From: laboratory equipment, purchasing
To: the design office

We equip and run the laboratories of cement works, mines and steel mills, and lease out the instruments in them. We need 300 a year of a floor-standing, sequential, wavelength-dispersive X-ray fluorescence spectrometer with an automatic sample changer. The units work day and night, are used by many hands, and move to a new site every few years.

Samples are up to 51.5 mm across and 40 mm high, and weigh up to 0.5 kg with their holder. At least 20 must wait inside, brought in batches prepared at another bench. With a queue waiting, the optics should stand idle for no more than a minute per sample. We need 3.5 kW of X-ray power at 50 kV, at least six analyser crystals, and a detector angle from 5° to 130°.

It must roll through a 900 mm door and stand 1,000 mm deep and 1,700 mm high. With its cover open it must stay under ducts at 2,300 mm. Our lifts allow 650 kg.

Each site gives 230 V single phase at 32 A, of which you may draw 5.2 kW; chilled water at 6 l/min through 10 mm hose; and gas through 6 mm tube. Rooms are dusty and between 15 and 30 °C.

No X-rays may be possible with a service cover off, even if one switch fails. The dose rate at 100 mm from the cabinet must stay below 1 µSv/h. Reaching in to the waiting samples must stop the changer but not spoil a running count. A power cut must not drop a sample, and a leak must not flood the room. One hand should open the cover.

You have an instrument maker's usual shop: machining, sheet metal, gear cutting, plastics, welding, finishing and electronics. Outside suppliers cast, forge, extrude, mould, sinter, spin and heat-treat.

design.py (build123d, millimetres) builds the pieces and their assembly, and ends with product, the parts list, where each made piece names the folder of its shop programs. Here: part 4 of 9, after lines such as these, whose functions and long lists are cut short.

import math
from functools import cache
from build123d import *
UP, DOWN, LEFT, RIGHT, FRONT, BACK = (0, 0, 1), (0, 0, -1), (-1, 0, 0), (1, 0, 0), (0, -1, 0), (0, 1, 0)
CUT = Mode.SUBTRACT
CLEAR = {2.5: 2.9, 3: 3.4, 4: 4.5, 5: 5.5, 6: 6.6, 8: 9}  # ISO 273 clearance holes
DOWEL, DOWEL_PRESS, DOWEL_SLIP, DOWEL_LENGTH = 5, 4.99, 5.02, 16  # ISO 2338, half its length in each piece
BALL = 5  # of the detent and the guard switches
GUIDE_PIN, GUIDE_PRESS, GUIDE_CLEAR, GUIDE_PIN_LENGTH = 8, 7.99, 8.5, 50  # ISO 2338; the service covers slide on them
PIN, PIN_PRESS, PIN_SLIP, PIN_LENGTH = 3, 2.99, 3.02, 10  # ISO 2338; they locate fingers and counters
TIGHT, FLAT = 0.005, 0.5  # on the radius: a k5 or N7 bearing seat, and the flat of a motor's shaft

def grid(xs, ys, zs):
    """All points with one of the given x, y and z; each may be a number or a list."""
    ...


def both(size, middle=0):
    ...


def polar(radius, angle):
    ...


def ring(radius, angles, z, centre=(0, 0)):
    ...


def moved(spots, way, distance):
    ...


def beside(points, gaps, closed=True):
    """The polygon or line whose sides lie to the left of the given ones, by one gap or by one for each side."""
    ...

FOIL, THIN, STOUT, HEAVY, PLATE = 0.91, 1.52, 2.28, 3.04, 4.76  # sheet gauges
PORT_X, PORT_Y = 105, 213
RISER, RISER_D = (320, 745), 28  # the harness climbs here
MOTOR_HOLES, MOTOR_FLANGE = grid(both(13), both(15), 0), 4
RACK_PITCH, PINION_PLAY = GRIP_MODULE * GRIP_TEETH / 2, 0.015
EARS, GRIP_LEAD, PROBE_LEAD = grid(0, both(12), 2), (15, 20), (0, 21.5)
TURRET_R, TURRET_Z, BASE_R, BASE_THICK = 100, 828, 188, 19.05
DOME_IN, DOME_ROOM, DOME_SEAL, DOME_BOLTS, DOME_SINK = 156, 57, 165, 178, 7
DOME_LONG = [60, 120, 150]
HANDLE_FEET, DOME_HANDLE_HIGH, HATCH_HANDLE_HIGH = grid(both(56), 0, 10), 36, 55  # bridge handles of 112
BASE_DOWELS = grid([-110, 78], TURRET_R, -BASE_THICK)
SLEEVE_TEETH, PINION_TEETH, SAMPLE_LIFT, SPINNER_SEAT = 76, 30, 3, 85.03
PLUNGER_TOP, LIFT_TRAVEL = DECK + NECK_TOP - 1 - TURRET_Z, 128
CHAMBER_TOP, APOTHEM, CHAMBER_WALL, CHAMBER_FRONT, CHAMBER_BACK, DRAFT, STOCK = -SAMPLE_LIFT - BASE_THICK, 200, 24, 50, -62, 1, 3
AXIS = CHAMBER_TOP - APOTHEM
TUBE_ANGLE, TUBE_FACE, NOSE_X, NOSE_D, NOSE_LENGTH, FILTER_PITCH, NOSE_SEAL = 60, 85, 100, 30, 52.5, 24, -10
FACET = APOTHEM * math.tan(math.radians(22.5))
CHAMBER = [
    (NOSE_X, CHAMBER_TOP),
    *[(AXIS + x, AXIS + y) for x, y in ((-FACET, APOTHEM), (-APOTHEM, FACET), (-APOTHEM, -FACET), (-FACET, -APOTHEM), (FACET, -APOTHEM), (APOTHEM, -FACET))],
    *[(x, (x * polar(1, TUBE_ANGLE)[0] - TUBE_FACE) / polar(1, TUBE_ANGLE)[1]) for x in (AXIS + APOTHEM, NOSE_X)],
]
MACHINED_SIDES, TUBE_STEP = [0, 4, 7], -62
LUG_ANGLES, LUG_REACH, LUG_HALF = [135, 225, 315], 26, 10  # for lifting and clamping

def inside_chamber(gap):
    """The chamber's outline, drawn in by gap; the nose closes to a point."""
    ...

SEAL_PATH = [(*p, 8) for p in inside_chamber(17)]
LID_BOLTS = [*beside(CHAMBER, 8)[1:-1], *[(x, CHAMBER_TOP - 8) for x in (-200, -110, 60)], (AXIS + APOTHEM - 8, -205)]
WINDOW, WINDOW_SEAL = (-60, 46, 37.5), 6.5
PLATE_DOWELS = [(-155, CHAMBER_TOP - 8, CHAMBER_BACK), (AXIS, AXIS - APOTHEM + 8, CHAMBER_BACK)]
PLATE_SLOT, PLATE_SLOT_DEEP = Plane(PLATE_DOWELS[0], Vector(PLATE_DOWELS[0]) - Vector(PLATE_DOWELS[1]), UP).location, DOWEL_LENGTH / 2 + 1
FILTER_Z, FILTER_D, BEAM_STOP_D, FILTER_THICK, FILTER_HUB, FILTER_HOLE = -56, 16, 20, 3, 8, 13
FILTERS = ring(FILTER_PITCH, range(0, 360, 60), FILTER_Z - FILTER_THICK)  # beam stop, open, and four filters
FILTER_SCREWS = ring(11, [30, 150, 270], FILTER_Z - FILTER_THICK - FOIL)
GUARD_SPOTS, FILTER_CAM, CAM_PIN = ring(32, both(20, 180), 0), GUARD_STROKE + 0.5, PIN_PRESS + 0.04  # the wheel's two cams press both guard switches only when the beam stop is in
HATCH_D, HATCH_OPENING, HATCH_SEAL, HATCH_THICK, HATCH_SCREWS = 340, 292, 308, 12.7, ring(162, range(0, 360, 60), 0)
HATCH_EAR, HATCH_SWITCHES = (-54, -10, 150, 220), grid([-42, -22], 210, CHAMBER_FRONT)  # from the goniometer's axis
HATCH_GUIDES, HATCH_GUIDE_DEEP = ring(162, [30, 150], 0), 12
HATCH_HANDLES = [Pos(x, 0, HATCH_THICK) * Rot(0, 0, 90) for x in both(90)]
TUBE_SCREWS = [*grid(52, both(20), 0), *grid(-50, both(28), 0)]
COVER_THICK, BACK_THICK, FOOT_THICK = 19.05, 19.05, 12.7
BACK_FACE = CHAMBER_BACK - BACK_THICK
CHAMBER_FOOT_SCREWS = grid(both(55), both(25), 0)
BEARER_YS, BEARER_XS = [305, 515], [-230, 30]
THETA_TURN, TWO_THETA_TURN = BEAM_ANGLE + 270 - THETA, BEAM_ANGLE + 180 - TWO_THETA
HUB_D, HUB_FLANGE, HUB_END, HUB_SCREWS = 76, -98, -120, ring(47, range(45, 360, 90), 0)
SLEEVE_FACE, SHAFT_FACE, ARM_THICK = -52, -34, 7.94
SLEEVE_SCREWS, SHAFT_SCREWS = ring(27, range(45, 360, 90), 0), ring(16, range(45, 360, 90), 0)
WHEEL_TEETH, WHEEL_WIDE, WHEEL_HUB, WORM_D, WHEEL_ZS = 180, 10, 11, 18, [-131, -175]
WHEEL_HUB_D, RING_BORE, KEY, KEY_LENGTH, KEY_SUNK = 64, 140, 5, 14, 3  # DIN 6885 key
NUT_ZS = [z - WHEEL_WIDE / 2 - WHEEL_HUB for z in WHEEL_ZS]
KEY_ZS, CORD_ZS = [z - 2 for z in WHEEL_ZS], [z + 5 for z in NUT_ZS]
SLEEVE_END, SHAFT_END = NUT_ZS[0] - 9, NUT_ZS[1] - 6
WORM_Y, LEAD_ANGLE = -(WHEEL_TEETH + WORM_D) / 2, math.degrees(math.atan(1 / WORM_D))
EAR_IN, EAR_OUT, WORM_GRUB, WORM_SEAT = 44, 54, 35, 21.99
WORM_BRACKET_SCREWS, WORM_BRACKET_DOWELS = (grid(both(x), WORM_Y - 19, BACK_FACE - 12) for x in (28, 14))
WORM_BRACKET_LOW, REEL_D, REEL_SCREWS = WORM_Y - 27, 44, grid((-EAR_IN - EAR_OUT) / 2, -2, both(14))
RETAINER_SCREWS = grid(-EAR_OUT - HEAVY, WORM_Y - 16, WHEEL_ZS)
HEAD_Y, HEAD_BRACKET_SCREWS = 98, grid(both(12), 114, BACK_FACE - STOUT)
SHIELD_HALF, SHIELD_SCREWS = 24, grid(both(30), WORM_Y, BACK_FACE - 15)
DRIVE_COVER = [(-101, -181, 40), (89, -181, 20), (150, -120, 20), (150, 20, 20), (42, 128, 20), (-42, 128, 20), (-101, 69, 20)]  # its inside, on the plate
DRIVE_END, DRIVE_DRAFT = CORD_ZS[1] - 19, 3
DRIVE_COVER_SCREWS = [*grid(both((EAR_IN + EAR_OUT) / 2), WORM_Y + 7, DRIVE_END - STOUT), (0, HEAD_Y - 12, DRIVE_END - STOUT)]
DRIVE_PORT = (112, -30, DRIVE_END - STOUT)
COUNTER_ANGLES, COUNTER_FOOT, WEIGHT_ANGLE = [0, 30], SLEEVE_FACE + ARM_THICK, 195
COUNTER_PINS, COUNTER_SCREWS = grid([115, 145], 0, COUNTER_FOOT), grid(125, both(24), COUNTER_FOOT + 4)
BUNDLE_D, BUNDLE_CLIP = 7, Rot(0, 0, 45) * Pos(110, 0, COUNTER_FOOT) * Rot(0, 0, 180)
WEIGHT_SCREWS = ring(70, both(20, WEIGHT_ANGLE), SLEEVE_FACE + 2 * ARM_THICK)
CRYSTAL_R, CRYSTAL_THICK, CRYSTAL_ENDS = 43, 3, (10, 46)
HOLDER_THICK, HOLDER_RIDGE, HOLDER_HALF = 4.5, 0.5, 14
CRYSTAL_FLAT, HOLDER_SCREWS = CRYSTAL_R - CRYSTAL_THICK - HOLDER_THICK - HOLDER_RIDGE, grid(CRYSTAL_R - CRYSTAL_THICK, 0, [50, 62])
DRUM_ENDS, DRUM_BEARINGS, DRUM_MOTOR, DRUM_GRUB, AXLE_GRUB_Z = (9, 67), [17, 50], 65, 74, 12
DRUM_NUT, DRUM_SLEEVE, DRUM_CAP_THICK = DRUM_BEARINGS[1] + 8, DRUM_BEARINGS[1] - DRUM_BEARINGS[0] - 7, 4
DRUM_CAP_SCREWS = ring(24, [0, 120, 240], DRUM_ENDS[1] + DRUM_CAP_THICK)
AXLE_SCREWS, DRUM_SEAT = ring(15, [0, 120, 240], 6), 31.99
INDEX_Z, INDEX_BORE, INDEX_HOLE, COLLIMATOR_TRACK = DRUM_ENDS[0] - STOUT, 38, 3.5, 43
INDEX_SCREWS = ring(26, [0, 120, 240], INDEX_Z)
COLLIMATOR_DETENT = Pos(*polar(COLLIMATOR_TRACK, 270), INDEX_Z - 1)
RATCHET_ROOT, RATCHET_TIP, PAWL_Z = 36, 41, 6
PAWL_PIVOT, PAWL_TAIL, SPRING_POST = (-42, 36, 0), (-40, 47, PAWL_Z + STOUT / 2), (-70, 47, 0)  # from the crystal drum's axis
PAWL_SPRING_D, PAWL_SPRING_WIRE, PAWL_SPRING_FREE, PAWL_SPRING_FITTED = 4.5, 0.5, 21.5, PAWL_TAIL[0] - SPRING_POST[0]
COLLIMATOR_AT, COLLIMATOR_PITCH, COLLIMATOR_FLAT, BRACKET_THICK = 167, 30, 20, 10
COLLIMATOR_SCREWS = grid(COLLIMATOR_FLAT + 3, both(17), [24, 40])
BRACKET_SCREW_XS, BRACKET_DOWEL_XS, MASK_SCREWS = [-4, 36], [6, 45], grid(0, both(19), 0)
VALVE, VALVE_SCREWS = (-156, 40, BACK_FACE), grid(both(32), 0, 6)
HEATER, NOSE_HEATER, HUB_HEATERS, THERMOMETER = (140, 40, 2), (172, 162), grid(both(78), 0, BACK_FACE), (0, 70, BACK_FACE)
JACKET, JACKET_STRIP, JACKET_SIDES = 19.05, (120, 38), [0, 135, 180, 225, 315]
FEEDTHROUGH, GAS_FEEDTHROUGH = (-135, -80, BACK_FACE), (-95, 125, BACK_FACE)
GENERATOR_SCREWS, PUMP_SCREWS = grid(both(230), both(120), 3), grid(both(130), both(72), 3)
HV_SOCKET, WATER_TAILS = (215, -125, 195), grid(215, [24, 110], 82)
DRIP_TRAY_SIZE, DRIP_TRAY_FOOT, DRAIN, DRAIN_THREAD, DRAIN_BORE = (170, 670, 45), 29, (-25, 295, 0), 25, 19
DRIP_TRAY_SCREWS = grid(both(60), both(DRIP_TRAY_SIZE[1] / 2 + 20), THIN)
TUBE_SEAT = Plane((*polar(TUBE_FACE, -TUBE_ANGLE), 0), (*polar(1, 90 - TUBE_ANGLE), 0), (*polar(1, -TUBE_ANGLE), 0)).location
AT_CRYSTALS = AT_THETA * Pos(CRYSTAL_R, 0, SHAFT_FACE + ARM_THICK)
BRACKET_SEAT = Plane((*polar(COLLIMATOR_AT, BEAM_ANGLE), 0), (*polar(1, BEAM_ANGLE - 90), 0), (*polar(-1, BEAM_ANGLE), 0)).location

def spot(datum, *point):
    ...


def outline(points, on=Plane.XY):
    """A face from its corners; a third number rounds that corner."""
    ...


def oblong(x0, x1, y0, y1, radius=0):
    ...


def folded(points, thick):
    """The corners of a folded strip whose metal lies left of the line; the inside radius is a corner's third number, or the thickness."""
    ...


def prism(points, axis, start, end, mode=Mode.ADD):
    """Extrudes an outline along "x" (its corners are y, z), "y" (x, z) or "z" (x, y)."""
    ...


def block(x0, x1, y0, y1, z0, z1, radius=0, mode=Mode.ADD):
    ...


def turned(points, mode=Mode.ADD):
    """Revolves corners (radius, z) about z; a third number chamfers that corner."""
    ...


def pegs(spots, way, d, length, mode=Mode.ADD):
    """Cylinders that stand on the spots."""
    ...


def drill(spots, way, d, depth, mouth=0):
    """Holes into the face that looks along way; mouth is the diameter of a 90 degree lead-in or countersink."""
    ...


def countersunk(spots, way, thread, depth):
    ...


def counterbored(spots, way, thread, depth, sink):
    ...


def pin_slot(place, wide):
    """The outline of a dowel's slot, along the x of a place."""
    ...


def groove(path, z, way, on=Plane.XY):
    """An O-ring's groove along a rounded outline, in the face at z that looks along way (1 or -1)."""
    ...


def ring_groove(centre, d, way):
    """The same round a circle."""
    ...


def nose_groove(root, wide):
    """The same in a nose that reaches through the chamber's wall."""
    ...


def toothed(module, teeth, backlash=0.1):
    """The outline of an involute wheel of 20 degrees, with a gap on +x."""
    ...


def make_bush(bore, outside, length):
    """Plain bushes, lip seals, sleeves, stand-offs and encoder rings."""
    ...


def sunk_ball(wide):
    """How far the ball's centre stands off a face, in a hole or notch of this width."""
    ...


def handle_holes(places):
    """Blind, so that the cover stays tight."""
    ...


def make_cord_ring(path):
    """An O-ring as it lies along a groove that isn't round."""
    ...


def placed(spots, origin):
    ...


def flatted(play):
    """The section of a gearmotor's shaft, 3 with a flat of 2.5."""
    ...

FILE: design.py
@cache
def make_spinner_pinion():
    with BuildPart() as pinion:
        extrude(Face(toothed(1, PINION_TEETH)), 6, dir=UP)
        extrude(flatted(PINION_PLAY), 6, dir=UP, mode=CUT)
    return pinion.part


def make_lift_rod():
    with BuildPart() as rod:
        turned([(0, -BASE_THICK - 40), (5, -BASE_THICK - 40), (5, PLUNGER_TOP - 5), (0, PLUNGER_TOP - 5)])
        drill([(0, 0, PLUNGER_TOP - 5)], UP, 4, 12)
    return rod.part


def make_plunger():
    with BuildPart() as plunger:
        turned([(0, -5), (23, -5, 0.5), (23, 0, 0.5), (0, 0)])
        countersunk([(0, 0, 0)], UP, 4, 5)
    return plunger.part


@cache
def make_gland(thread, bore=None, long=8):
    """Feedthroughs, inlets and couplings, with their thread toward -z."""
    with BuildPart() as gland:
        turned([(0, -long), (thread / 2, -long, 0.8), (thread / 2, 0), (0.55 * thread, 0), (0.55 * thread, 22, 2), (0, 22)])
        prism([polar(0.75 * thread, a) for a in range(0, 360, 60)], "z", 0, 6)
        drill([(0, 0, 22)], UP, bore or thread / 2, 22 + long)
    return gland.part


# Optical chamber

PARTING = (CHAMBER_FRONT + CHAMBER_BACK) / 2
LUGS = [Pos(AXIS, AXIS, PARTING) * Rot(0, 0, a) * Pos(APOTHEM, 0) for a in LUG_ANGLES]


def chamber_casting(stock):
    """A ring with draft to both sides, and stock on its ends; its top, bottom and tube face always have stock."""
    outer = [(*p, 6) for p in beside(CHAMBER, [-STOCK * (k in MACHINED_SIDES) for k in range(len(CHAMBER))])]
    room = [(*p, 12 if k else 6) for k, p in enumerate(inside_chamber(CHAMBER_WALL))]
    half = CHAMBER_FRONT - PARTING + stock
    with BuildPart() as casting:
        for way in (UP, DOWN):
            extrude(outline(outer, Plane.XY.offset(PARTING)), half, dir=way, taper=DRAFT)
            for lug in LUGS:
                extrude(lug * outline(oblong(-12, LUG_REACH, -30, 30, 8)), LUG_HALF, dir=way, taper=3)
                loft([lug * outline(oblong(-12, 5 - flare, *both(36 - flare)), Plane.XY.offset(way[2] * z)) for z, flare in ((0, 0), (LUG_HALF, 1), (LUG_HALF + 7, 7))], ruled=True)
        for way in (UP, DOWN):
            extrude(outline(room, Plane.XY.offset(PARTING)), half, dir=way, taper=-DRAFT, mode=CUT)
    return casting.part


def on_tube_face(spots):
    return [(TUBE_SEAT * Pos(p)).position for p in spots]


def make_chamber():
    x0, x1, half = WINDOW
    top, outward = Plane((0, CHAMBER_TOP, 0), RIGHT, BACK), Plane(TUBE_SEAT).z_dir
    with BuildPart() as chamber:
        add(chamber_casting(0))
        block(-600, 200, AXIS - APOTHEM, CHAMBER_TOP, CHAMBER_BACK, CHAMBER_FRONT, mode=Mode.INTERSECT)
        extrude(TUBE_SEAT * outline(oblong(TUBE_STEP, 100, -100, 100)), 2 * STOCK, dir=outward, mode=CUT)
        drill([(lug * Pos(LUG_REACH / 2, y, LUG_HALF)).position for lug in LUGS for y in both(15)], UP, CLEAR[8], 2 * LUG_HALF)
        for z, way in ((CHAMBER_FRONT, 1), (CHAMBER_BACK, -1)):
            groove(SEAL_PATH, z, way)
            drill([(*p, z) for p in LID_BOLTS], (0, 0, way), 6, 15)
        extrude(outline(oblong(x0, x1, -half, half, 10), top), 30, dir=FRONT, mode=CUT)
        groove(WINDOW_PATH, 0, 1, top)
        drill([(x, CHAMBER_TOP, TURRET_R - y) for x, y, _ in ring(DOME_BOLTS, DOME_LONG, 0)], BACK, 6, 14)
        drill([(AXIS + x, AXIS - APOTHEM, PARTING + y) for x, y, _ in CHAMBER_FOOT_SCREWS], FRONT, 8, 17)
        drill(on_tube_face([(0, 0, 0)]), outward, NOSE_D + 0.1, CHAMBER_WALL + 4, NOSE_D + 2.1)
        drill(on_tube_face([(-FILTER_PITCH, 0, 0)]), outward, 8.1, CHAMBER_WALL + 2, 9.5)
        drill(on_tube_face(placed(EARS, (-FILTER_PITCH, 0, -2))), outward, 3, 10)
        drill(on_tube_face(TUBE_SCREWS), outward, 5, 12)
        drill(on_tube_face(placed(GUARD_SPOTS, (-FILTER_PITCH, 0, 0))), outward, 8, 13)
        drill(on_tube_face(placed(GUARD_SPOTS, (-FILTER_PITCH, 0, 0))), outward, 6.8, CHAMBER_WALL + 2)
        drill(PLATE_DOWELS, DOWN, DOWEL_PRESS, DOWEL_LENGTH / 2 + 2)
        drill([(x, CHAMBER_TOP, TURRET_R - y) for x, y, _ in BASE_DOWELS], BACK, DOWEL_PRESS, DOWEL_LENGTH / 2 + 2)
    return chamber.part


WINDOW_PATH = oblong(WINDOW[0] - WINDOW_SEAL, WINDOW[1] + WINDOW_SEAL, *both(WINDOW[2] + WINDOW_SEAL), 10 + WINDOW_SEAL)


def make_chamber_seal():
    return make_cord_ring(SEAL_PATH)


def make_window_seal():
    return make_cord_ring(WINDOW_PATH)


def chamber_plate(z0, z1):
    prism([(*p, 6) for p in beside(CHAMBER, 0.5)], "z", z0, z1)
    drill([(*p, z1) for p in LID_BOLTS], UP, CLEAR[6], z1 - z0)


def make_chamber_cover():
    """Its ear carries the hatch's two guard switches, outside the vacuum. The hatch's O-ring is stretched over the inner wall of its groove, and stays there."""
    face, (x0, x1, y0, y1) = CHAMBER_FRONT + COVER_THICK, (AXIS + v for v in HATCH_EAR)
    with BuildPart() as cover:
        block(x0, x1, y0, y1, CHAMBER_FRONT, face, 6)
        chamber_plate(CHAMBER_FRONT, face)
        drill([(AXIS, AXIS, face)], UP, HATCH_OPENING, COVER_THICK)
        ring_groove((AXIS, AXIS, face), HATCH_SEAL, 1)
        drill(placed(HATCH_SCREWS, (AXIS, AXIS, face)), UP, 6, 14)
        drill(placed(HATCH_GUIDES, (AXIS, AXIS, face)), UP, GUIDE_PRESS, HATCH_GUIDE_DEEP + 2)
        drill(placed(HATCH_SWITCHES, (AXIS, AXIS, 0)), DOWN, 8, COVER_THICK)
    return cover.part


def make_hatch():
    """Reaches crystals, collimators and counters from the left door. With its screws out it hangs on two guide pins; its ear presses the guard switches."""
    with BuildPart() as hatch:
        pegs([(0, 0, 0)], UP, HATCH_D, HATCH_THICK)
        block(*HATCH_EAR, 0, HATCH_THICK, 6)
        drill(HATCH_SCREWS, DOWN, CLEAR[6], HATCH_THICK)
        drill(HATCH_GUIDES, DOWN, GUIDE_CLEAR, HATCH_THICK)
        handle_holes(HATCH_HANDLES)
    return hatch.part


@cache
def make_heater():
    """Four mats of 50 W hold the optics at 35 C; in their jackets these lose about 8 W for each degree over the room."""
    with BuildPart() as mat:
        block(*both(HEATER[0] / 2), *both(HEATER[1] / 2), 0, HEATER[2], 6)
    return mat.part


def make_thermometer():
    with BuildPart() as probe:
        turned([(0, -10), (3, -10, 0.6), (3, 0), (2.5, 0), (2.5, 14, 0.5), (0, 14)])
        prism([polar(5.8, a) for a in range(0, 360, 60)], "z", 0, 5)
    return probe.part


def jacket():
    """Foam on a plate of the chamber, about the goniometer's axis; it gives over the heater, and is notched round the screws."""
    prism([(x - AXIS, y - AXIS, 6) for x, y in beside(CHAMBER, 2)], "z", 0, JACKET)
    drill([(x - AXIS, y - AXIS, 0) for x, y in LID_BOLTS], DOWN, 18, JACKET)
    drill([(*NOSE_HEATER, 0)], DOWN, 20, JACKET)  # for the heater's lead


def make_front_jacket():
    x0, x1, y0, y1 = HATCH_EAR
    with BuildPart() as foam:
        jacket()
        drill([(0, 0, 0)], DOWN, HATCH_D + 4, JACKET)
        block(x0 - 2, x1 + 2, y0, y1, 0, JACKET, mode=CUT)
        block(-AXIS - 30, NOSE_X - AXIS, FACET + 10, y1, 0, JACKET, mode=CUT)  # clears the turret's housing
    return foam.part


def make_back_jacket():
    with BuildPart() as foam:
        jacket()
        prism([(*p, q[2] + STOUT + 0.5) for p, q in zip(beside(DRIVE_COVER, -STOUT - 0.5), DRIVE_COVER)], "z", 0, JACKET, CUT)
        block(DRIVE_COVER[0][0] - STOUT - 0.5, APOTHEM, -APOTHEM, DRIVE_COVER[2][1] + 20, 0, JACKET, mode=CUT)
        block(-APOTHEM - 10, VALVE[0] + 41, *both(17, VALVE[1]), 0, JACKET, 6, CUT)
        drill([(x, y, 0) for x, y, _ in (FEEDTHROUGH, GAS_FEEDTHROUGH)], DOWN, 32, JACKET)
    return foam.part


def make_hatch_jacket():
    with BuildPart() as foam:
        pegs([(0, 0, HATCH_THICK)], UP, HATCH_SEAL, JACKET)
        for at in HATCH_HANDLES:
            extrude(at * outline(oblong(*both(HANDLE_FEET[1][0] + 11), *both(10), 2)), JACKET, dir=UP, mode=CUT)
    return foam.part


@cache
def make_jacket_strip():
    """On the casting's side, beside its lugs; about the parting line."""
    with BuildPart() as foam:
        block(0, JACKET, *both(JACKET_STRIP[0] / 2), LUG_HALF + 7.5, LUG_HALF + 7.5 + JACKET_STRIP[1])
    return foam.part


BRACKET_SCREWS, BRACKET_DOWELS = (grid(xs, CHAMBER_BACK + 8, -BRACKET_THICK - 11) for xs in (BRACKET_SCREW_XS, BRACKET_DOWEL_XS))


def make_goniometer_plate():
    centre = (AXIS, AXIS, 0)
    with BuildPart() as plate:
        chamber_plate(BACK_FACE, CHAMBER_BACK)
        drill([(AXIS, AXIS, BACK_FACE)], DOWN, HUB_D, BACK_THICK, HUB_D + 2)
        drill([(x, y, BACK_FACE) for x, y, _ in placed([*HUB_SCREWS, *WORM_BRACKET_SCREWS, THERMOMETER], centre)], DOWN, 6, 14)
        drill([(x, y, BACK_FACE) for x, y, _ in placed(HEAD_BRACKET_SCREWS, centre)], DOWN, 4, 12)
        drill(placed([FEEDTHROUGH, GAS_FEEDTHROUGH], centre), DOWN, 20, BACK_THICK)
        drill(placed([VALVE], centre), DOWN, 14, BACK_THICK)
        drill([(AXIS + VALVE[0] + x, AXIS + VALVE[1], BACK_FACE) for x, _, _ in VALVE_SCREWS], DOWN, 5, 13)
        drill(PLATE_DOWELS[1:], UP, DOWEL_SLIP, BACK_THICK)
        extrude(pin_slot(PLATE_SLOT, DOWEL_SLIP), PLATE_SLOT_DEEP, dir=DOWN, mode=CUT)
        drill([(x, y, BACK_FACE) for x, y, _ in placed(WORM_BRACKET_DOWELS, centre)], DOWN, DOWEL_PRESS, DOWEL_LENGTH / 2 + 2)
        drill([(Pos(centre) * BRACKET_SEAT * Pos(x, CHAMBER_BACK, z)).position for x, _, z in BRACKET_DOWELS], UP, DOWEL_PRESS, DOWEL_LENGTH / 2 + 2)
        drill([(Pos(centre) * BRACKET_SEAT * Pos(x, CHAMBER_BACK, z)).position for x, _, z in BRACKET_SCREWS], UP, 5, 13)
    return plate.part


def make_chamber_foot():
    """In the cabinet's x and y."""
    middle = (PORT_X + AXIS, PORT_Y + 2 * TURRET_R - PARTING, 0)
    with BuildPart() as foot:
        block(BEARER_XS[0] - 20, BEARER_XS[1] + 20, BEARER_YS[0] - 20, BEARER_YS[1] + 20, 0, FOOT_THICK, 12)
        drill(grid(BEARER_XS, BEARER_YS, FOOT_THICK), UP, 11, FOOT_THICK)  # wide, to centre the neck in the port
        countersunk(placed(CHAMBER_FOOT_SCREWS, middle), DOWN, 8, FOOT_THICK)
    return foot.part


def make_x_ray_tube():
    """End-window tube in its shield, about the face that it bears on; its tapered nose brings the window to 32.5 from the sample."""
    with BuildPart() as tube:
        turned([(0, -NOSE_LENGTH), (10, -NOSE_LENGTH), (NOSE_D / 2, 12 - NOSE_LENGTH), (NOSE_D / 2, 64), (45, 94), (45, 270, 3), (22, 270), (22, 305, 2), (0, 305)])
        nose_groove(NOSE_D - 3, 2.7)
        block(*both(60), *both(36), 0, 8, 6)
        block(-60, -NOSE_D / 2 - 0.5, *both(19), 0, 8, mode=CUT)
        drill(moved(TUBE_SCREWS, UP, 8), UP, CLEAR[5], 8)
    return tube.part


FILTER_FOIL, BEAM_STOP, FILTER_GRUB = 0.5, 2, FILTER_Z + FILTER_HUB - 3.5

def make_filter_wheel():
    """Its pockets open away from the tube, so nothing can drop on the window."""
    back, hub = FILTER_Z - FILTER_THICK, FILTER_Z + FILTER_HUB
    with BuildPart() as wheel:
        turned([(1.5, back), (36, back, 0.3), (36, FILTER_Z, 0.3), (6, FILTER_Z), (6, hub, 0.5), (1.5, hub)])
        drill(FILTERS, DOWN, FILTER_HOLE, FILTER_THICK)
        drill(FILTERS[:1], DOWN, BEAM_STOP_D + 0.1, BEAM_STOP)
        drill(FILTERS[2:], DOWN, FILTER_D + 0.1, FILTER_FOIL)
        drill(moved(FILTER_SCREWS, UP, FOIL), DOWN, 3, FILTER_THICK)
        drill(moved(GUARD_SPOTS, UP, back), DOWN, PIN_PRESS, FILTER_THICK)
        drill([(-6, 0, FILTER_GRUB)], LEFT, 3, 6)
    return wheel.part


@cache
def make_filter_cam():
    with BuildPart() as cam:
        turned([(0, -2.5), (CAM_PIN / 2, -2.5, 0.3), (CAM_PIN / 2, 0), (4, 0), (4, 0.2), (0.6, FILTER_CAM), (0, FILTER_CAM)])
    return cam.part


def make_filter_shaft():
    """Its nut clamps the wheel against its collar; the flat looks along -x."""
    back, hub = FILTER_Z - FILTER_THICK, FILTER_Z + FILTER_HUB
    with BuildPart() as shaft:
        turned([(0, back - 3.5), (1.5, back - 3.5, 0.3), (1.5, hub), (2.5, hub), (2.5, hub + 0.8), (1.5, hub + 0.8), (1.5, hub + 9), (0, hub + 9)])
        block(-2, FLAT - 1.5, -2, 2, *both(2, FILTER_GRUB), mode=CUT)
    return shaft.part


def make_filter_clamp():
    back = FILTER_Z - FILTER_THICK
    with BuildPart() as clamp:
        pegs([(0, 0, back)], DOWN, 68, FOIL)
        drill(FILTERS, UP, FILTER_HOLE, FOIL)
        drill([(0, 0, back)], UP, 9, FOIL)  # clears the shaft's nut
        drill(FILTER_SCREWS, DOWN, CLEAR[3], FOIL)
    return clamp.part


@cache
def make_filter(d, thick):
    with BuildPart() as foil:
        pegs([(0, 0, 0)], UP, d, thick)
    return foil.part


def make_valve():
    """Pump and vent valve with gauge; its outlet is a KF25 flange."""
    with BuildPart() as valve:
        block(*both(40), *both(16), 0, 6, 6)
        pegs([(0, 0, 0)], UP, 30, 25)
        drill(VALVE_SCREWS, UP, CLEAR[5], 6)
        block(*both(24), *both(24), 25, 70, 3)
        pegs([(0, 24, 48)], BACK, 36, 45)
        pegs([(0, -24, 48)], FRONT, 28, 22)
        pegs([(0, -46, 48)], FRONT, 40, 4)
        drill([(0, 0, 0)], DOWN, 14, 48)
        drill([(0, -50, 48)], FRONT, 24, 56)
    return valve.part


# Goniometer


def make_hub():
    """Its bearings lie far apart on shoulders, back to back; the sleeve's nut preloads them. The front one comes on the sleeve, and slides into an H7 seat."""
    seat, front, rear = HUB_D / 2 - 0.02, 31.01, 27.49
    with BuildPart() as hub:
        turned([(rear, HUB_END, 0.5), (HUB_D / 2, HUB_END, 0.5), (HUB_D / 2, HUB_FLANGE), (55, HUB_FLANGE, 0.5), (55, BACK_FACE, 0.5), (seat, BACK_FACE), (seat, -74), (seat - 1.55, -74), (seat - 1.55, -71.3), (seat, -71.3), (seat, CHAMBER_BACK, 1), (front, CHAMBER_BACK, 0.5), (front, CHAMBER_BACK - 12), (26, CHAMBER_BACK - 12, 0.5), (26, CHAMBER_BACK - 21), (24, CHAMBER_BACK - 21), (24, HUB_END + 10), (rear, HUB_END + 10)])
        counterbored(moved(HUB_SCREWS, UP, HUB_FLANGE), DOWN, 6, BACK_FACE - HUB_FLANGE, 7)
    return hub.part


def key_outline(radius, z, mode):
    """The key, or its seat in a shaft; it looks along +x."""
    with BuildSketch(Plane.YZ.offset(radius - KEY_SUNK), mode=Mode.PRIVATE) as slot:
        with Locations((0, z)):
            SlotOverall(KEY_LENGTH, KEY, rotation=90)
    extrude(slot.sketch, KEY, dir=RIGHT, mode=mode)


@cache
def make_key():
    with BuildPart() as key:
        key_outline(0, 0, Mode.ADD)
    return key.part


def make_two_theta_sleeve():
    """The theta shaft brings its front bearing with it, which slides into an H7 seat."""
    step, thread, front = CHAMBER_BACK - 24, NUT_ZS[0] + 1, 15.01
    with BuildPart() as sleeve:
        turned([(14 - TIGHT, SLEEVE_END, 0.3), (17.5, SLEEVE_END, 1), (17.5, thread), (17.5 + TIGHT, thread), (17.5 + TIGHT, step), (20 + TIGHT, step, 1), (20 + TIGHT, CHAMBER_BACK), (23, CHAMBER_BACK), (23, SLEEVE_FACE - 8), (33, SLEEVE_FACE - 8, 0.5), (33, SLEEVE_FACE, 0.5), (front, SLEEVE_FACE, 0.5), (front, SLEEVE_FACE - 7), (13, SLEEVE_FACE - 7, 0.5), (13, SLEEVE_FACE - 13), (9.5, SLEEVE_FACE - 13), (9.5, SLEEVE_END + 9), (12.5, SLEEVE_END + 9), (12.5, SLEEVE_END + 7), (14 - TIGHT, SLEEVE_END + 7)])
        drill([spot(Rot(0, 0, TWO_THETA_TURN), x, y, SLEEVE_FACE) for x, y, _ in SLEEVE_SCREWS], UP, 4, 8)
        key_outline(17.5, KEY_ZS[0], CUT)
    return sleeve.part


def make_theta_shaft():
    step, thread = SLEEVE_FACE - 16, NUT_ZS[1] + 1
    with BuildPart() as shaft:
        turned([(0, SHAFT_END), (7.5, SHAFT_END, 0.6), (7.5, thread), (7.5 + TIGHT, thread), (7.5 + TIGHT, step), (8.5 + TIGHT, step, 0.5), (8.5 + TIGHT, SLEEVE_FACE), (10.5, SLEEVE_FACE), (10.5, SHAFT_FACE - 8), (21, SHAFT_FACE - 8, 0.5), (21, SHAFT_FACE), (5.98, SHAFT_FACE), (5.98, SHAFT_FACE + 4, 0.5), (0, SHAFT_FACE + 4)])
        drill([spot(Rot(0, 0, THETA_TURN), x, y, SHAFT_FACE) for x, y, _ in SHAFT_SCREWS], UP, 4, 8)
        key_outline(7.5, KEY_ZS[1], CUT)
    return shaft.part


def make_two_theta_arm():
    top = SLEEVE_FACE + ARM_THICK
    corners = [(*polar(165, -11), 6), (*polar(170, 15), 60), (*polar(165, COUNTER_ANGLES[1] + 11), 6), (*polar(50, 105), 60), (*polar(96, WEIGHT_ANGLE - 32), 8), (*polar(104, WEIGHT_ANGLE), 50), (*polar(96, WEIGHT_ANGLE + 32), 8), (*polar(50, 285), 60)]
    with BuildPart() as arm:
        prism(corners, "z", SLEEVE_FACE, top)
        drill([(0, 0, top)], UP, 31, ARM_THICK)
        countersunk(moved(SLEEVE_SCREWS, UP, top), UP, 4, ARM_THICK)
        for a in COUNTER_ANGLES:
            drill([spot(Rot(0, 0, a), x, y, top) for x, y, _ in COUNTER_SCREWS], UP, 4, ARM_THICK)
            drill([spot(Rot(0, 0, a), *p) for p in COUNTER_PINS], UP, PIN_PRESS, ARM_THICK)
        drill(moved(WEIGHT_SCREWS, DOWN, ARM_THICK), UP, 4, ARM_THICK)
        drill([spot(BUNDLE_CLIP, 0, 0, 0)], UP, 3, ARM_THICK)
    return arm.part


def make_counterweight():
    corners = [(*polar(r, WEIGHT_ANGLE + a), 5) for r, a in ((92, -30), (98, 0), (92, 30), (56, 30), (56, 0), (56, -30))]
    with BuildPart() as weight:
        prism(corners, "z", SLEEVE_FACE + ARM_THICK, SLEEVE_FACE + 2 * ARM_THICK)
        countersunk(WEIGHT_SCREWS, UP, 4, ARM_THICK)
    return weight.part


def counter_base():
    """The foot of a counter, in the frame of the two-theta arm. Its screws are reached through the hatch, and two pins, in a hole and a slot, bring it back to its place."""
    block(106, 154, *both(12), COUNTER_FOOT, -14, 2)
    block(114, 136, *both(29), COUNTER_FOOT, COUNTER_SCREWS[0][2], 3)
    drill(COUNTER_SCREWS, UP, CLEAR[4], 4)
    drill(COUNTER_PINS[:1], DOWN, PIN_SLIP, 7)
    extrude(pin_slot(Pos(COUNTER_PINS[1]), PIN_SLIP), 7, dir=UP, mode=CUT)


def make_flow_counter():
    """With its secondary collimator in front."""
    with BuildPart() as counter:
        counter_base()
        block(122, 160, *both(17), -24, 26, 3)
        block(96, 122, *both(13), -17, 17)
        for y in range(-9, 10, 3):
            block(96, 120, y - 1, y + 1, -14, 14, mode=CUT)
    return counter.part


def make_scintillation_counter():
    with BuildPart() as counter:
        counter_base()
        pegs([(108, 0, 0)], RIGHT, 38, 54)
        pegs([(96, 0, 0)], RIGHT, 28, 12)
    return counter.part


def make_theta_arm():
    """The sector behind the axis balances the drum."""
    top = SHAFT_FACE + ARM_THICK
    with BuildPart() as arm:
        prism([(CRYSTAL_R + 24, -26, 12), (CRYSTAL_R + 24, 26, 12), (0, 47, 30), (-58, 62, 10), (-90, 0, 60), (-58, -62, 10), (0, -47, 30)], "z", SHAFT_FACE, top)
        drill([(0, 0, top)], UP, 12, ARM_THICK)
        drill([(CRYSTAL_R, 0, top)], UP, 17, ARM_THICK)
        countersunk(moved(SHAFT_SCREWS, UP, top), UP, 4, ARM_THICK)
        drill([(CRYSTAL_R + x, y, top) for x, y, _ in [*AXLE_SCREWS, SPRING_POST]], UP, 3, ARM_THICK)
        drill(placed([PAWL_PIVOT], (CRYSTAL_R, 0, top)), UP, 4, ARM_THICK)
    return arm.part


def make_detent():
    """Its ball sets the collimators' drum square, whatever the play in the gearmotor."""
    with BuildPart() as plunger:
        turned([(0, -16), (4, -16, 0.6), (4, 0, 0.6), (0, 0)])
        drill([(0, 0, 0)], UP, BALL + 0.01, 6)
    return plunger.part


DETENT_BALL = Pos(0, 0, 1 - sunk_ball(INDEX_HOLE))


def index_holes():
    drill([(0, 0, INDEX_Z)], DOWN, INDEX_BORE, STOUT)
    countersunk(INDEX_SCREWS, DOWN, 3, STOUT)


def make_crystal_index():
    """A hardened ratchet with a stop face for each crystal. The drum turns one way only: 2 degrees past its place, and then back, until its motor
    holds that face on the pawl with 0.15 Nm."""
    tooth = ((RATCHET_ROOT, 0), (RATCHET_TIP, 0), (RATCHET_TIP, 3))
    with BuildPart() as plate:
        prism([polar(radius, a + k) for a in range(0, 360, 45) for radius, k in tooth], "z", INDEX_Z, INDEX_Z + STOUT)
        index_holes()
    return plate.part


def make_pawl():
    """Hardened. Its pivot lies outside the line of the stop's thrust, which so holds it in."""
    x, y, _ = PAWL_PIVOT
    with BuildPart() as pawl:
        prism([(-RATCHET_ROOT, 0, 0.5), (x + 4.5, y - 8, 10), (x + 7, y + 15, 3), (x - 1, y + 15, 3), (x - 6, y, 6), (x, 0, 1)], "z", PAWL_Z, PAWL_Z + STOUT)
        drill([(x, y, PAWL_Z)], DOWN, DOWEL_SLIP, STOUT)
        drill([(*PAWL_TAIL[:2], PAWL_Z)], DOWN, 2, STOUT)
    return pawl.part


def make_pawl_spring():
    """Hooked in the pawl's tail and on its post, it pulls with 2.6 N."""
    return make_bush(PAWL_SPRING_D - 2 * PAWL_SPRING_WIRE, PAWL_SPRING_D, PAWL_SPRING_FITTED)


def make_spring_post():
    neck = PAWL_TAIL[2]
    with BuildPart() as post:
        turned([(0, -6), (1.5, -6, 0.3), (1.5, 0), (2.5, 0), (2.5, neck - 3), (1, neck - 3), (1, neck + 1), (1.5, neck + 1), (1.5, neck + 2.5, 0.3), (0, neck + 2.5)])
    return post.part


def make_collimator_index():
    """Hardened; the detent's ball drops into a hole at each place."""
    with BuildPart() as plate:
        pegs([(0, 0, INDEX_Z)], UP, 2 * COLLIMATOR_TRACK + 8, STOUT)
        index_holes()
        drill(ring(COLLIMATOR_TRACK, [30, 150, 270], INDEX_Z), DOWN, INDEX_HOLE, STOUT)
        with BuildSketch(Plane.XY.offset(INDEX_Z)):
            with PolarLocations(COLLIMATOR_PITCH, 3, COLLIMATOR_ANGLES[0]):
                RectangleRounded(15, 18, 1)
        extrude(amount=STOUT, mode=CUT)
    return plate.part


AXLE_GRUB = (*polar(1, 60), 0)


@cache
def make_drum_axle():
    """Hollow: the drum's gearmotor lies in it. The drum's bearings slide on it; its nut clamps them on a sleeve, which is picked 0.02 short and so preloads them."""
    end = DRUM_MOTOR - 0.5
    with BuildPart() as axle:
        turned([(8.02, 0, 0.5), (20, 0, 0.5), (20, 6, 0.3), (11.5, 6), (11.5, DRUM_BEARINGS[0]), (10 - TIGHT, DRUM_BEARINGS[0]), (10 - TIGHT, end, 0.5), (8.02, end)])
        counterbored(AXLE_SCREWS, UP, 3, 6, 3)
        drill(ring(11.5, [60], AXLE_GRUB_Z), AXLE_GRUB, 3, 5)
    return axle.part


def drum_hub():
    """The index plate's spigot, a bearing seat from each end, and the holes for index plate and cap."""
    (start, end), (low, high) = DRUM_ENDS, DRUM_BEARINGS
    pegs([(0, 0, start)], DOWN, INDEX_BORE - 0.16, 2)
    drill([(0, 0, start - 2)], DOWN, 28, end - start + 2)
    drill([(0, 0, start - 2)], DOWN, DRUM_SEAT, low + 9 - start, 33)
    drill([(0, 0, end)], UP, DRUM_SEAT, end - high)
    drill([(0, 0, end)], UP, 35, end - high - 7)
    drill(moved(INDEX_SCREWS, UP, STOUT), DOWN, 3, 8)
    drill(moved(DRUM_CAP_SCREWS, DOWN, DRUM_CAP_THICK), UP, 3, 8)


@cache
def make_drum_cap():
    """The gearmotor's shaft drives the drum through it. With cap and nut off, the drum slides from its axle, and the motor comes out."""
    start, top = DRUM_ENDS[1], DRUM_GRUB + 4
    with BuildPart() as cap:
        prism([(*polar(38, a), 8) for a in (0, 120, 240)], "z", start, start + DRUM_CAP_THICK)
        pegs([(0, 0, start)], UP, 14, top - start)
        drill([(0, 0, top)], UP, 3.1, top - start)
        drill([(7, 0, DRUM_GRUB)], RIGHT, 3, 14)
        drill(DRUM_CAP_SCREWS, UP, CLEAR[3], DRUM_CAP_THICK)
    return cap.part


CRYSTAL_ANGLES = range(0, 360, 45)
CRYSTAL_WAYS = [tuple(Plane(AT_CRYSTALS * Rot(0, 0, a)).x_dir) for a in CRYSTAL_ANGLES]


def make_crystal_drum():
    with BuildPart() as drum:
        with BuildSketch(Plane.XY.offset(DRUM_ENDS[0])):
            RegularPolygon(CRYSTAL_FLAT, 8, major_radius=False, rotation=22.5)
        extrude(amount=DRUM_ENDS[1] - DRUM_ENDS[0])
        drum_hub()
        for a in CRYSTAL_ANGLES:
            drill([spot(Rot(0, 0, a), CRYSTAL_FLAT, y, z) for _, y, z in HOLDER_SCREWS], (*polar(1, a), 0), 3, 7)
    return drum.part


@cache
def make_crystal_holder():
    """It rocks on the ridge between its two screws, which set the crystal's tilt by 0.6 degrees either way; the crystal's part of it bears no load."""
    face, (first, last) = CRYSTAL_R - CRYSTAL_THICK, (z for _, _, z in HOLDER_SCREWS)
    with BuildPart() as holder:
        prism(oblong(*both(HOLDER_HALF), CRYSTAL_ENDS[0], last + 4, 1), "x", face - HOLDER_THICK, face)
        block(CRYSTAL_FLAT, face, *both(HOLDER_HALF), *both(0.5, (first + last) / 2))
        drill(HOLDER_SCREWS, RIGHT, CLEAR[3], HOLDER_THICK)
    return holder.part


@cache
def make_crystal():
    with BuildPart() as crystal:
        block(CRYSTAL_R - CRYSTAL_THICK, CRYSTAL_R, *both(15), *CRYSTAL_ENDS)
    return crystal.part


COLLIMATOR_ANGLES = [60, 180, 300]


def make_collimator_drum():
    """Each collimator is screwed on a flat, which keeps its foils parallel to the goniometer's axis."""
    with BuildPart() as drum:
        prism([(*polar(2 * COLLIMATOR_FLAT, a - 60), 6) for a in COLLIMATOR_ANGLES], "z", *DRUM_ENDS)
        drum_hub()
        for a in COLLIMATOR_ANGLES:
            drill([spot(Rot(0, 0, a), COLLIMATOR_FLAT, y, z) for _, y, z in COLLIMATOR_SCREWS], (*polar(1, a), 0), 3, 7)
    return drum.part


@cache
def make_collimator():
    start, end = DRUM_ENDS[0], DRUM_ENDS[0] + 58
    with BuildPart() as pack:  # a stack of foils
        block(COLLIMATOR_FLAT, 2 * COLLIMATOR_PITCH - COLLIMATOR_FLAT, *both(11), start, end)
        block(COLLIMATOR_FLAT, COLLIMATOR_FLAT + 3, *both(21), 19, 45)
        for x in range(-6, 7, 3):
            block(*both(1.2, COLLIMATOR_PITCH + x), *both(8), start, end, mode=CUT)
        drill(COLLIMATOR_SCREWS, RIGHT, CLEAR[3], 3)
    return pack.part


def make_collimator_bracket():
    with BuildPart() as bracket:
        prism([(CHAMBER_BACK, 0), (26, 0), (26, -BRACKET_THICK), (CHAMBER_BACK + 8, -BRACKET_THICK), (CHAMBER_BACK + 8, -BRACKET_THICK - 18), (CHAMBER_BACK, -BRACKET_THICK - 18)], "x", -15, 51)
        drill([(0, 0, 0)], UP, 22, BRACKET_THICK)
        drill([(COLLIMATOR_PITCH, 0, 0)], UP, 17, BRACKET_THICK)
        drill([(COLLIMATOR_PITCH + COLLIMATOR_DETENT.position.X, COLLIMATOR_DETENT.position.Y, 0)], UP, 8, BRACKET_THICK)
        drill(BRACKET_DOWELS, BACK, DOWEL_SLIP, 8)
        drill([(COLLIMATOR_PITCH + x, y, 0) for x, y, _ in AXLE_SCREWS] + MASK_SCREWS, UP, 3, BRACKET_THICK)
        drill(BRACKET_SCREWS, BACK, CLEAR[5], 8)
    return bracket.part


def make_mask():
    with BuildPart() as mask:
        block(*both(14), *both(24), -FOIL, 0, 3)
        drill([(0, 0, 0)], UP, 19, FOIL)
        drill(MASK_SCREWS, UP, CLEAR[3], FOIL)
    return mask.part


@cache
def wheel_teeth():
    twist = math.degrees(WHEEL_WIDE * math.tan(math.radians(LEAD_ANGLE)) / WHEEL_TEETH)
    section = toothed(1, WHEEL_TEETH, 0.16)
    return Solid.make_loft([Location((0, 0, side * WHEEL_WIDE / 2), (0, 0, side * twist)) * section for side in (-1, 1)], ruled=True)


def worm_wheel(bore):
    """The encoder ring's spigot is turned with the bore; the hub is the drum for the reel's cord."""
    back = -WHEEL_WIDE / 2
    with BuildPart() as wheel:
        add(wheel_teeth())
        pegs([(0, 0, back)], DOWN, RING_BORE - 0.02, 1)
        pegs([(0, 0, back)], DOWN, WHEEL_HUB_D, WHEEL_HUB)
        drill([(0, 0, -back)], UP, bore + 0.02, WHEEL_WIDE + WHEEL_HUB, bore + 1.02)
        block(0, bore / 2 + KEY - KEY_SUNK + 0.3, *both(KEY / 2), back - WHEEL_HUB, -back, mode=CUT)
        drill([(0, WHEEL_HUB_D / 2, CORD_ZS[0] - WHEEL_ZS[0])], BACK, 3, 8)
    return wheel.part


@cache
def make_reel():
    """Pulls its wheel against one flank of the worm with 1.9 Nm, more than the counters weigh on it, so the backlash never opens; about its foot."""
    x = -(WHEEL_HUB_D + REEL_D) / 2 + 2
    with BuildPart() as reel:  # its drum has no joint of its own
        block(-EAR_OUT - 2, -EAR_IN + 2, -2, 0, *both(18))
        pegs([(x, -REEL_D / 2 - 1, -8)], UP, REEL_D, 16)
        drill(REEL_SCREWS, FRONT, CLEAR[3], 2)
    return reel.part


def make_two_theta_wheel():
    return worm_wheel(35)


def make_theta_wheel():
    return worm_wheel(15)


WORM_HALF, WORM_ROOT, WORM_TIP = 14, WORM_D / 2 - 1.25, WORM_D / 2 + 1
WORM_CHAMFER = 2.5  # to below the root, so that the thread runs out without a feather edge


@cache
def make_worm():
    """Module 1, one start, right-handed."""
    flank, shoulder = math.tan(math.radians(20)), EAR_OUT - 6
    narrow, wide = math.pi / 4 + 0.04 - 1.25 * flank, math.pi / 4 + 0.04 + 1.2 * flank
    path = Helix(math.pi, math.pi, WORM_D / 2, mode=Mode.PRIVATE)
    gap = Solid.sweep(outline([(WORM_ROOT, -narrow), (WORM_TIP + 0.2, -wide), (WORM_TIP + 0.2, wide), (WORM_ROOT, narrow)], Plane.XZ), path, is_frenet=True)
    with BuildPart() as worm:
        turned([(0, -EAR_OUT), (5 + TIGHT, -EAR_OUT, 0.4), (5 + TIGHT, -shoulder), (6.5, -shoulder), (6.5, -WORM_HALF), (WORM_TIP, -WORM_HALF, WORM_CHAMFER), (WORM_TIP, WORM_HALF, WORM_CHAMFER), (6.5, WORM_HALF), (6.5, shoulder), (5 + TIGHT, shoulder), (5 + TIGHT, EAR_OUT, 0.4), (0, EAR_OUT)])
        for k in range(-6, 5):
            add(Pos(0, 0, (k + 0.5) * math.pi) * gap, mode=CUT)
        drill([(0, 0, EAR_OUT)], UP, 5, 26)
        drill([(6.5, 0, WORM_GRUB)], RIGHT, 3, 6)
    return worm.part


def make_worm_bracket():
    end, floor = DRIVE_END, BACK_FACE - 12
    with BuildPart() as bracket:
        prism([(-EAR_OUT, BACK_FACE), (-EAR_OUT, end), (-EAR_IN, end), (-EAR_IN, floor, 7), (EAR_IN, floor, 7), (EAR_IN, end), (EAR_OUT, end), (EAR_OUT, BACK_FACE)], "y", WORM_BRACKET_LOW, WORM_Y + 16.5)
        for side in (-1, 1):
            drill(grid(side * EAR_OUT, WORM_Y, WHEEL_ZS), (side, 0, 0), WORM_SEAT, EAR_OUT)
        drill([(EAR_OUT, WORM_Y + a, z + b) for z in WHEEL_ZS for a, b, _ in MOTOR_HOLES], RIGHT, 3, EAR_OUT - EAR_IN)
        drill(moved(RETAINER_SCREWS, RIGHT, HEAVY), LEFT, 4, EAR_OUT - EAR_IN)
        drill(WORM_BRACKET_SCREWS, DOWN, CLEAR[6], 12)
        drill(WORM_BRACKET_DOWELS, DOWN, DOWEL_SLIP, 12)
        drill([(x, WORM_BRACKET_LOW, z + b) for z in CORD_ZS for x, _, b in REEL_SCREWS], FRONT, 3, 9)
        drill([(x, y, floor) for x, y, _ in SHIELD_SCREWS], DOWN, 3, 9)
        drill(moved(DRIVE_COVER_SCREWS[:2], UP, STOUT), DOWN, 4, 8)
    return bracket.part


def make_worm_shield():
    """Closes round both worms, but for a slot that each wheel's teeth fill, and so keeps their grease from the encoder rings."""
    floor, (low, high) = BACK_FACE - 12, both(WORM_TIP + 3, WORM_Y)
    with BuildPart() as shield:
        prism(oblong(low, high, WHEEL_ZS[1] - WORM_TIP - 3, floor), "x", *both(SHIELD_HALF))
        block(*both(SHIELD_SCREWS[1][0] + 6), low, high, SHIELD_SCREWS[0][2], floor, 2)
        for z, before in zip(WHEEL_ZS, (SHIELD_SCREWS[0][2], WHEEL_ZS[0] - WORM_TIP - 3)):
            drill([(SHIELD_HALF, WORM_Y, z)], RIGHT, 2 * WORM_TIP + 1.5, 2 * SHIELD_HALF)
            block(*both(SHIELD_HALF), WORM_Y, high, *both(WHEEL_WIDE / 2 + 0.5, z), mode=CUT)
            prism(oblong(low + 2.5, high - 2.5, z + WORM_TIP + 3, before, 2), "x", *both(SHIELD_HALF), CUT)
        drill(SHIELD_SCREWS, DOWN, CLEAR[3], 3)
    return shield.part


def drive_cover_body(wall, beyond=0):
    """The room in the drive cover, or its outside, from so far beyond the plate's face."""
    lean = wall / math.cos(math.radians(DRIVE_DRAFT)) + beyond * math.tan(math.radians(DRIVE_DRAFT))
    rim = [(*p, q[2] + lean) for p, q in zip(beside(DRIVE_COVER, -lean), DRIVE_COVER)]
    with BuildPart() as body:
        extrude(outline(rim, Plane.XY.offset(BACK_FACE + beyond)), BACK_FACE + beyond - DRIVE_END + wall, dir=DOWN, taper=DRIVE_DRAFT)
        fillet(body.faces().sort_by(Axis.Z)[0].edges(), 6 + wall)
    return body.part


def make_drive_cover():
    """Shuts worm drives and encoders off from the cabinet's air; its rim stands 0.3 off the plate, in the jacket's foam."""
    with BuildPart() as cover:
        add(drive_cover_body(STOUT, -0.3))
        add(drive_cover_body(0, 1), mode=CUT)
        drill(DRIVE_COVER_SCREWS, DOWN, CLEAR[4], STOUT)
        drill([DRIVE_PORT], DOWN, RISER_D, STOUT)
    return cover.part


def make_retainer():
    with BuildPart() as retainer:
        prism(oblong(WORM_Y - 23, WORM_Y + 14, WHEEL_ZS[1] - 15, WHEEL_ZS[0] + 15, 4), "x", -EAR_OUT - HEAVY, -EAR_OUT)
        drill(grid(-EAR_OUT, WORM_Y, WHEEL_ZS), RIGHT, 17, HEAVY)
        drill(RETAINER_SCREWS, LEFT, CLEAR[4], HEAVY)
    return retainer.part


HEAD_ZS = [z - WHEEL_WIDE / 2 - 8 for z in WHEEL_ZS]
HEAD_SCREWS = grid(both(8), HEAD_Y + STOUT, HEAD_ZS)


def make_head_bracket():
    with BuildPart() as bracket:
        prism(folded([(HEAD_Y + 24, BACK_FACE), (HEAD_Y, BACK_FACE), (HEAD_Y, DRIVE_END + STOUT), (HEAD_Y - 20, DRIVE_END + STOUT)], STOUT), "x", -20, 20)
        drill(moved(DRIVE_COVER_SCREWS[2:], UP, STOUT), DOWN, 4, STOUT)
        drill(HEAD_BRACKET_SCREWS, DOWN, CLEAR[4], STOUT)
        drill(HEAD_SCREWS, BACK, CLEAR[3], STOUT)
    return bracket.part


@cache
def make_read_head():
    with BuildPart() as head:
        block(*both(13), 72, HEAD_Y, *both(6), 1)
        drill([(x, HEAD_Y, 0) for x, _, _ in HEAD_SCREWS[::2]], BACK, 3, 8)
    return head.part


# Services


def make_generator():
    with BuildPart() as generator:
        block(*both(241), *both(140), 0, 3, 5)
        block(*both(215), *both(160), 0, 222, 4)
        pegs([HV_SOCKET], RIGHT, 50, 20)
        pegs(WATER_TAILS, RIGHT, 12, 55)  # they end over the drip tray
        drill(GENERATOR_SCREWS, UP, CLEAR[5], 3)
    return generator.part


def make_vacuum_pump():
    """Rotary vane pump on its rubber-mounted base."""
    with BuildPart() as pump:
        block(*both(145), *both(82), 0, 3, 8)
        block(-120, 120, *both(55), 3, 40, 6)
        block(-200, -10, *both(62), 25, 175, 14)
        pegs([(-10, 0, 102)], RIGHT, 128, 220)
        pegs([(-60, 0, 175)], UP, 28, 26)
        pegs([(-60, 0, 201)], UP, 40, 4)  # KF25
        pegs([(-150, 0, 175)], UP, 52, 50)
        block(60, 150, *both(40), 150, 190, 4)
        drill(PUMP_SCREWS, UP, CLEAR[5], 3)
    return pump.part


def make_drip_tray():
    """It lies under the water units and the couplings, and holds 3.2 l round them; its drain passes 8 l/min, more than the cooling water's 6.
    The units stand on weld studs, so only the drain pierces it."""
    wide, long, deep = DRIP_TRAY_SIZE
    with BuildPart() as tray:
        prism(folded([(-wide / 2, deep), (-wide / 2, 0), (wide / 2, 0), (wide / 2, deep)], THIN), "y", *both(long / 2))
        drill([DRAIN], DOWN, DRAIN_THREAD + 0.5, THIN)
    return tray.part


@cache
def make_drip_tray_end():
    wide, long, deep = DRIP_TRAY_SIZE
    with BuildPart() as end:
        prism(folded([(long / 2, deep), (long / 2, 0), (long / 2 + DRIP_TRAY_FOOT, 0)], THIN), "x", *both(wide / 2))
        drill([p for p in DRIP_TRAY_SCREWS if p[1] > 0], UP, CLEAR[5], THIN)
    return end.part


@cache
def make_weld_stud():
    with BuildPart() as stud:
        turned([(0, 0), (2.5, 0), (2.5, 10, 0.5), (0, 10)])
    return stud.part
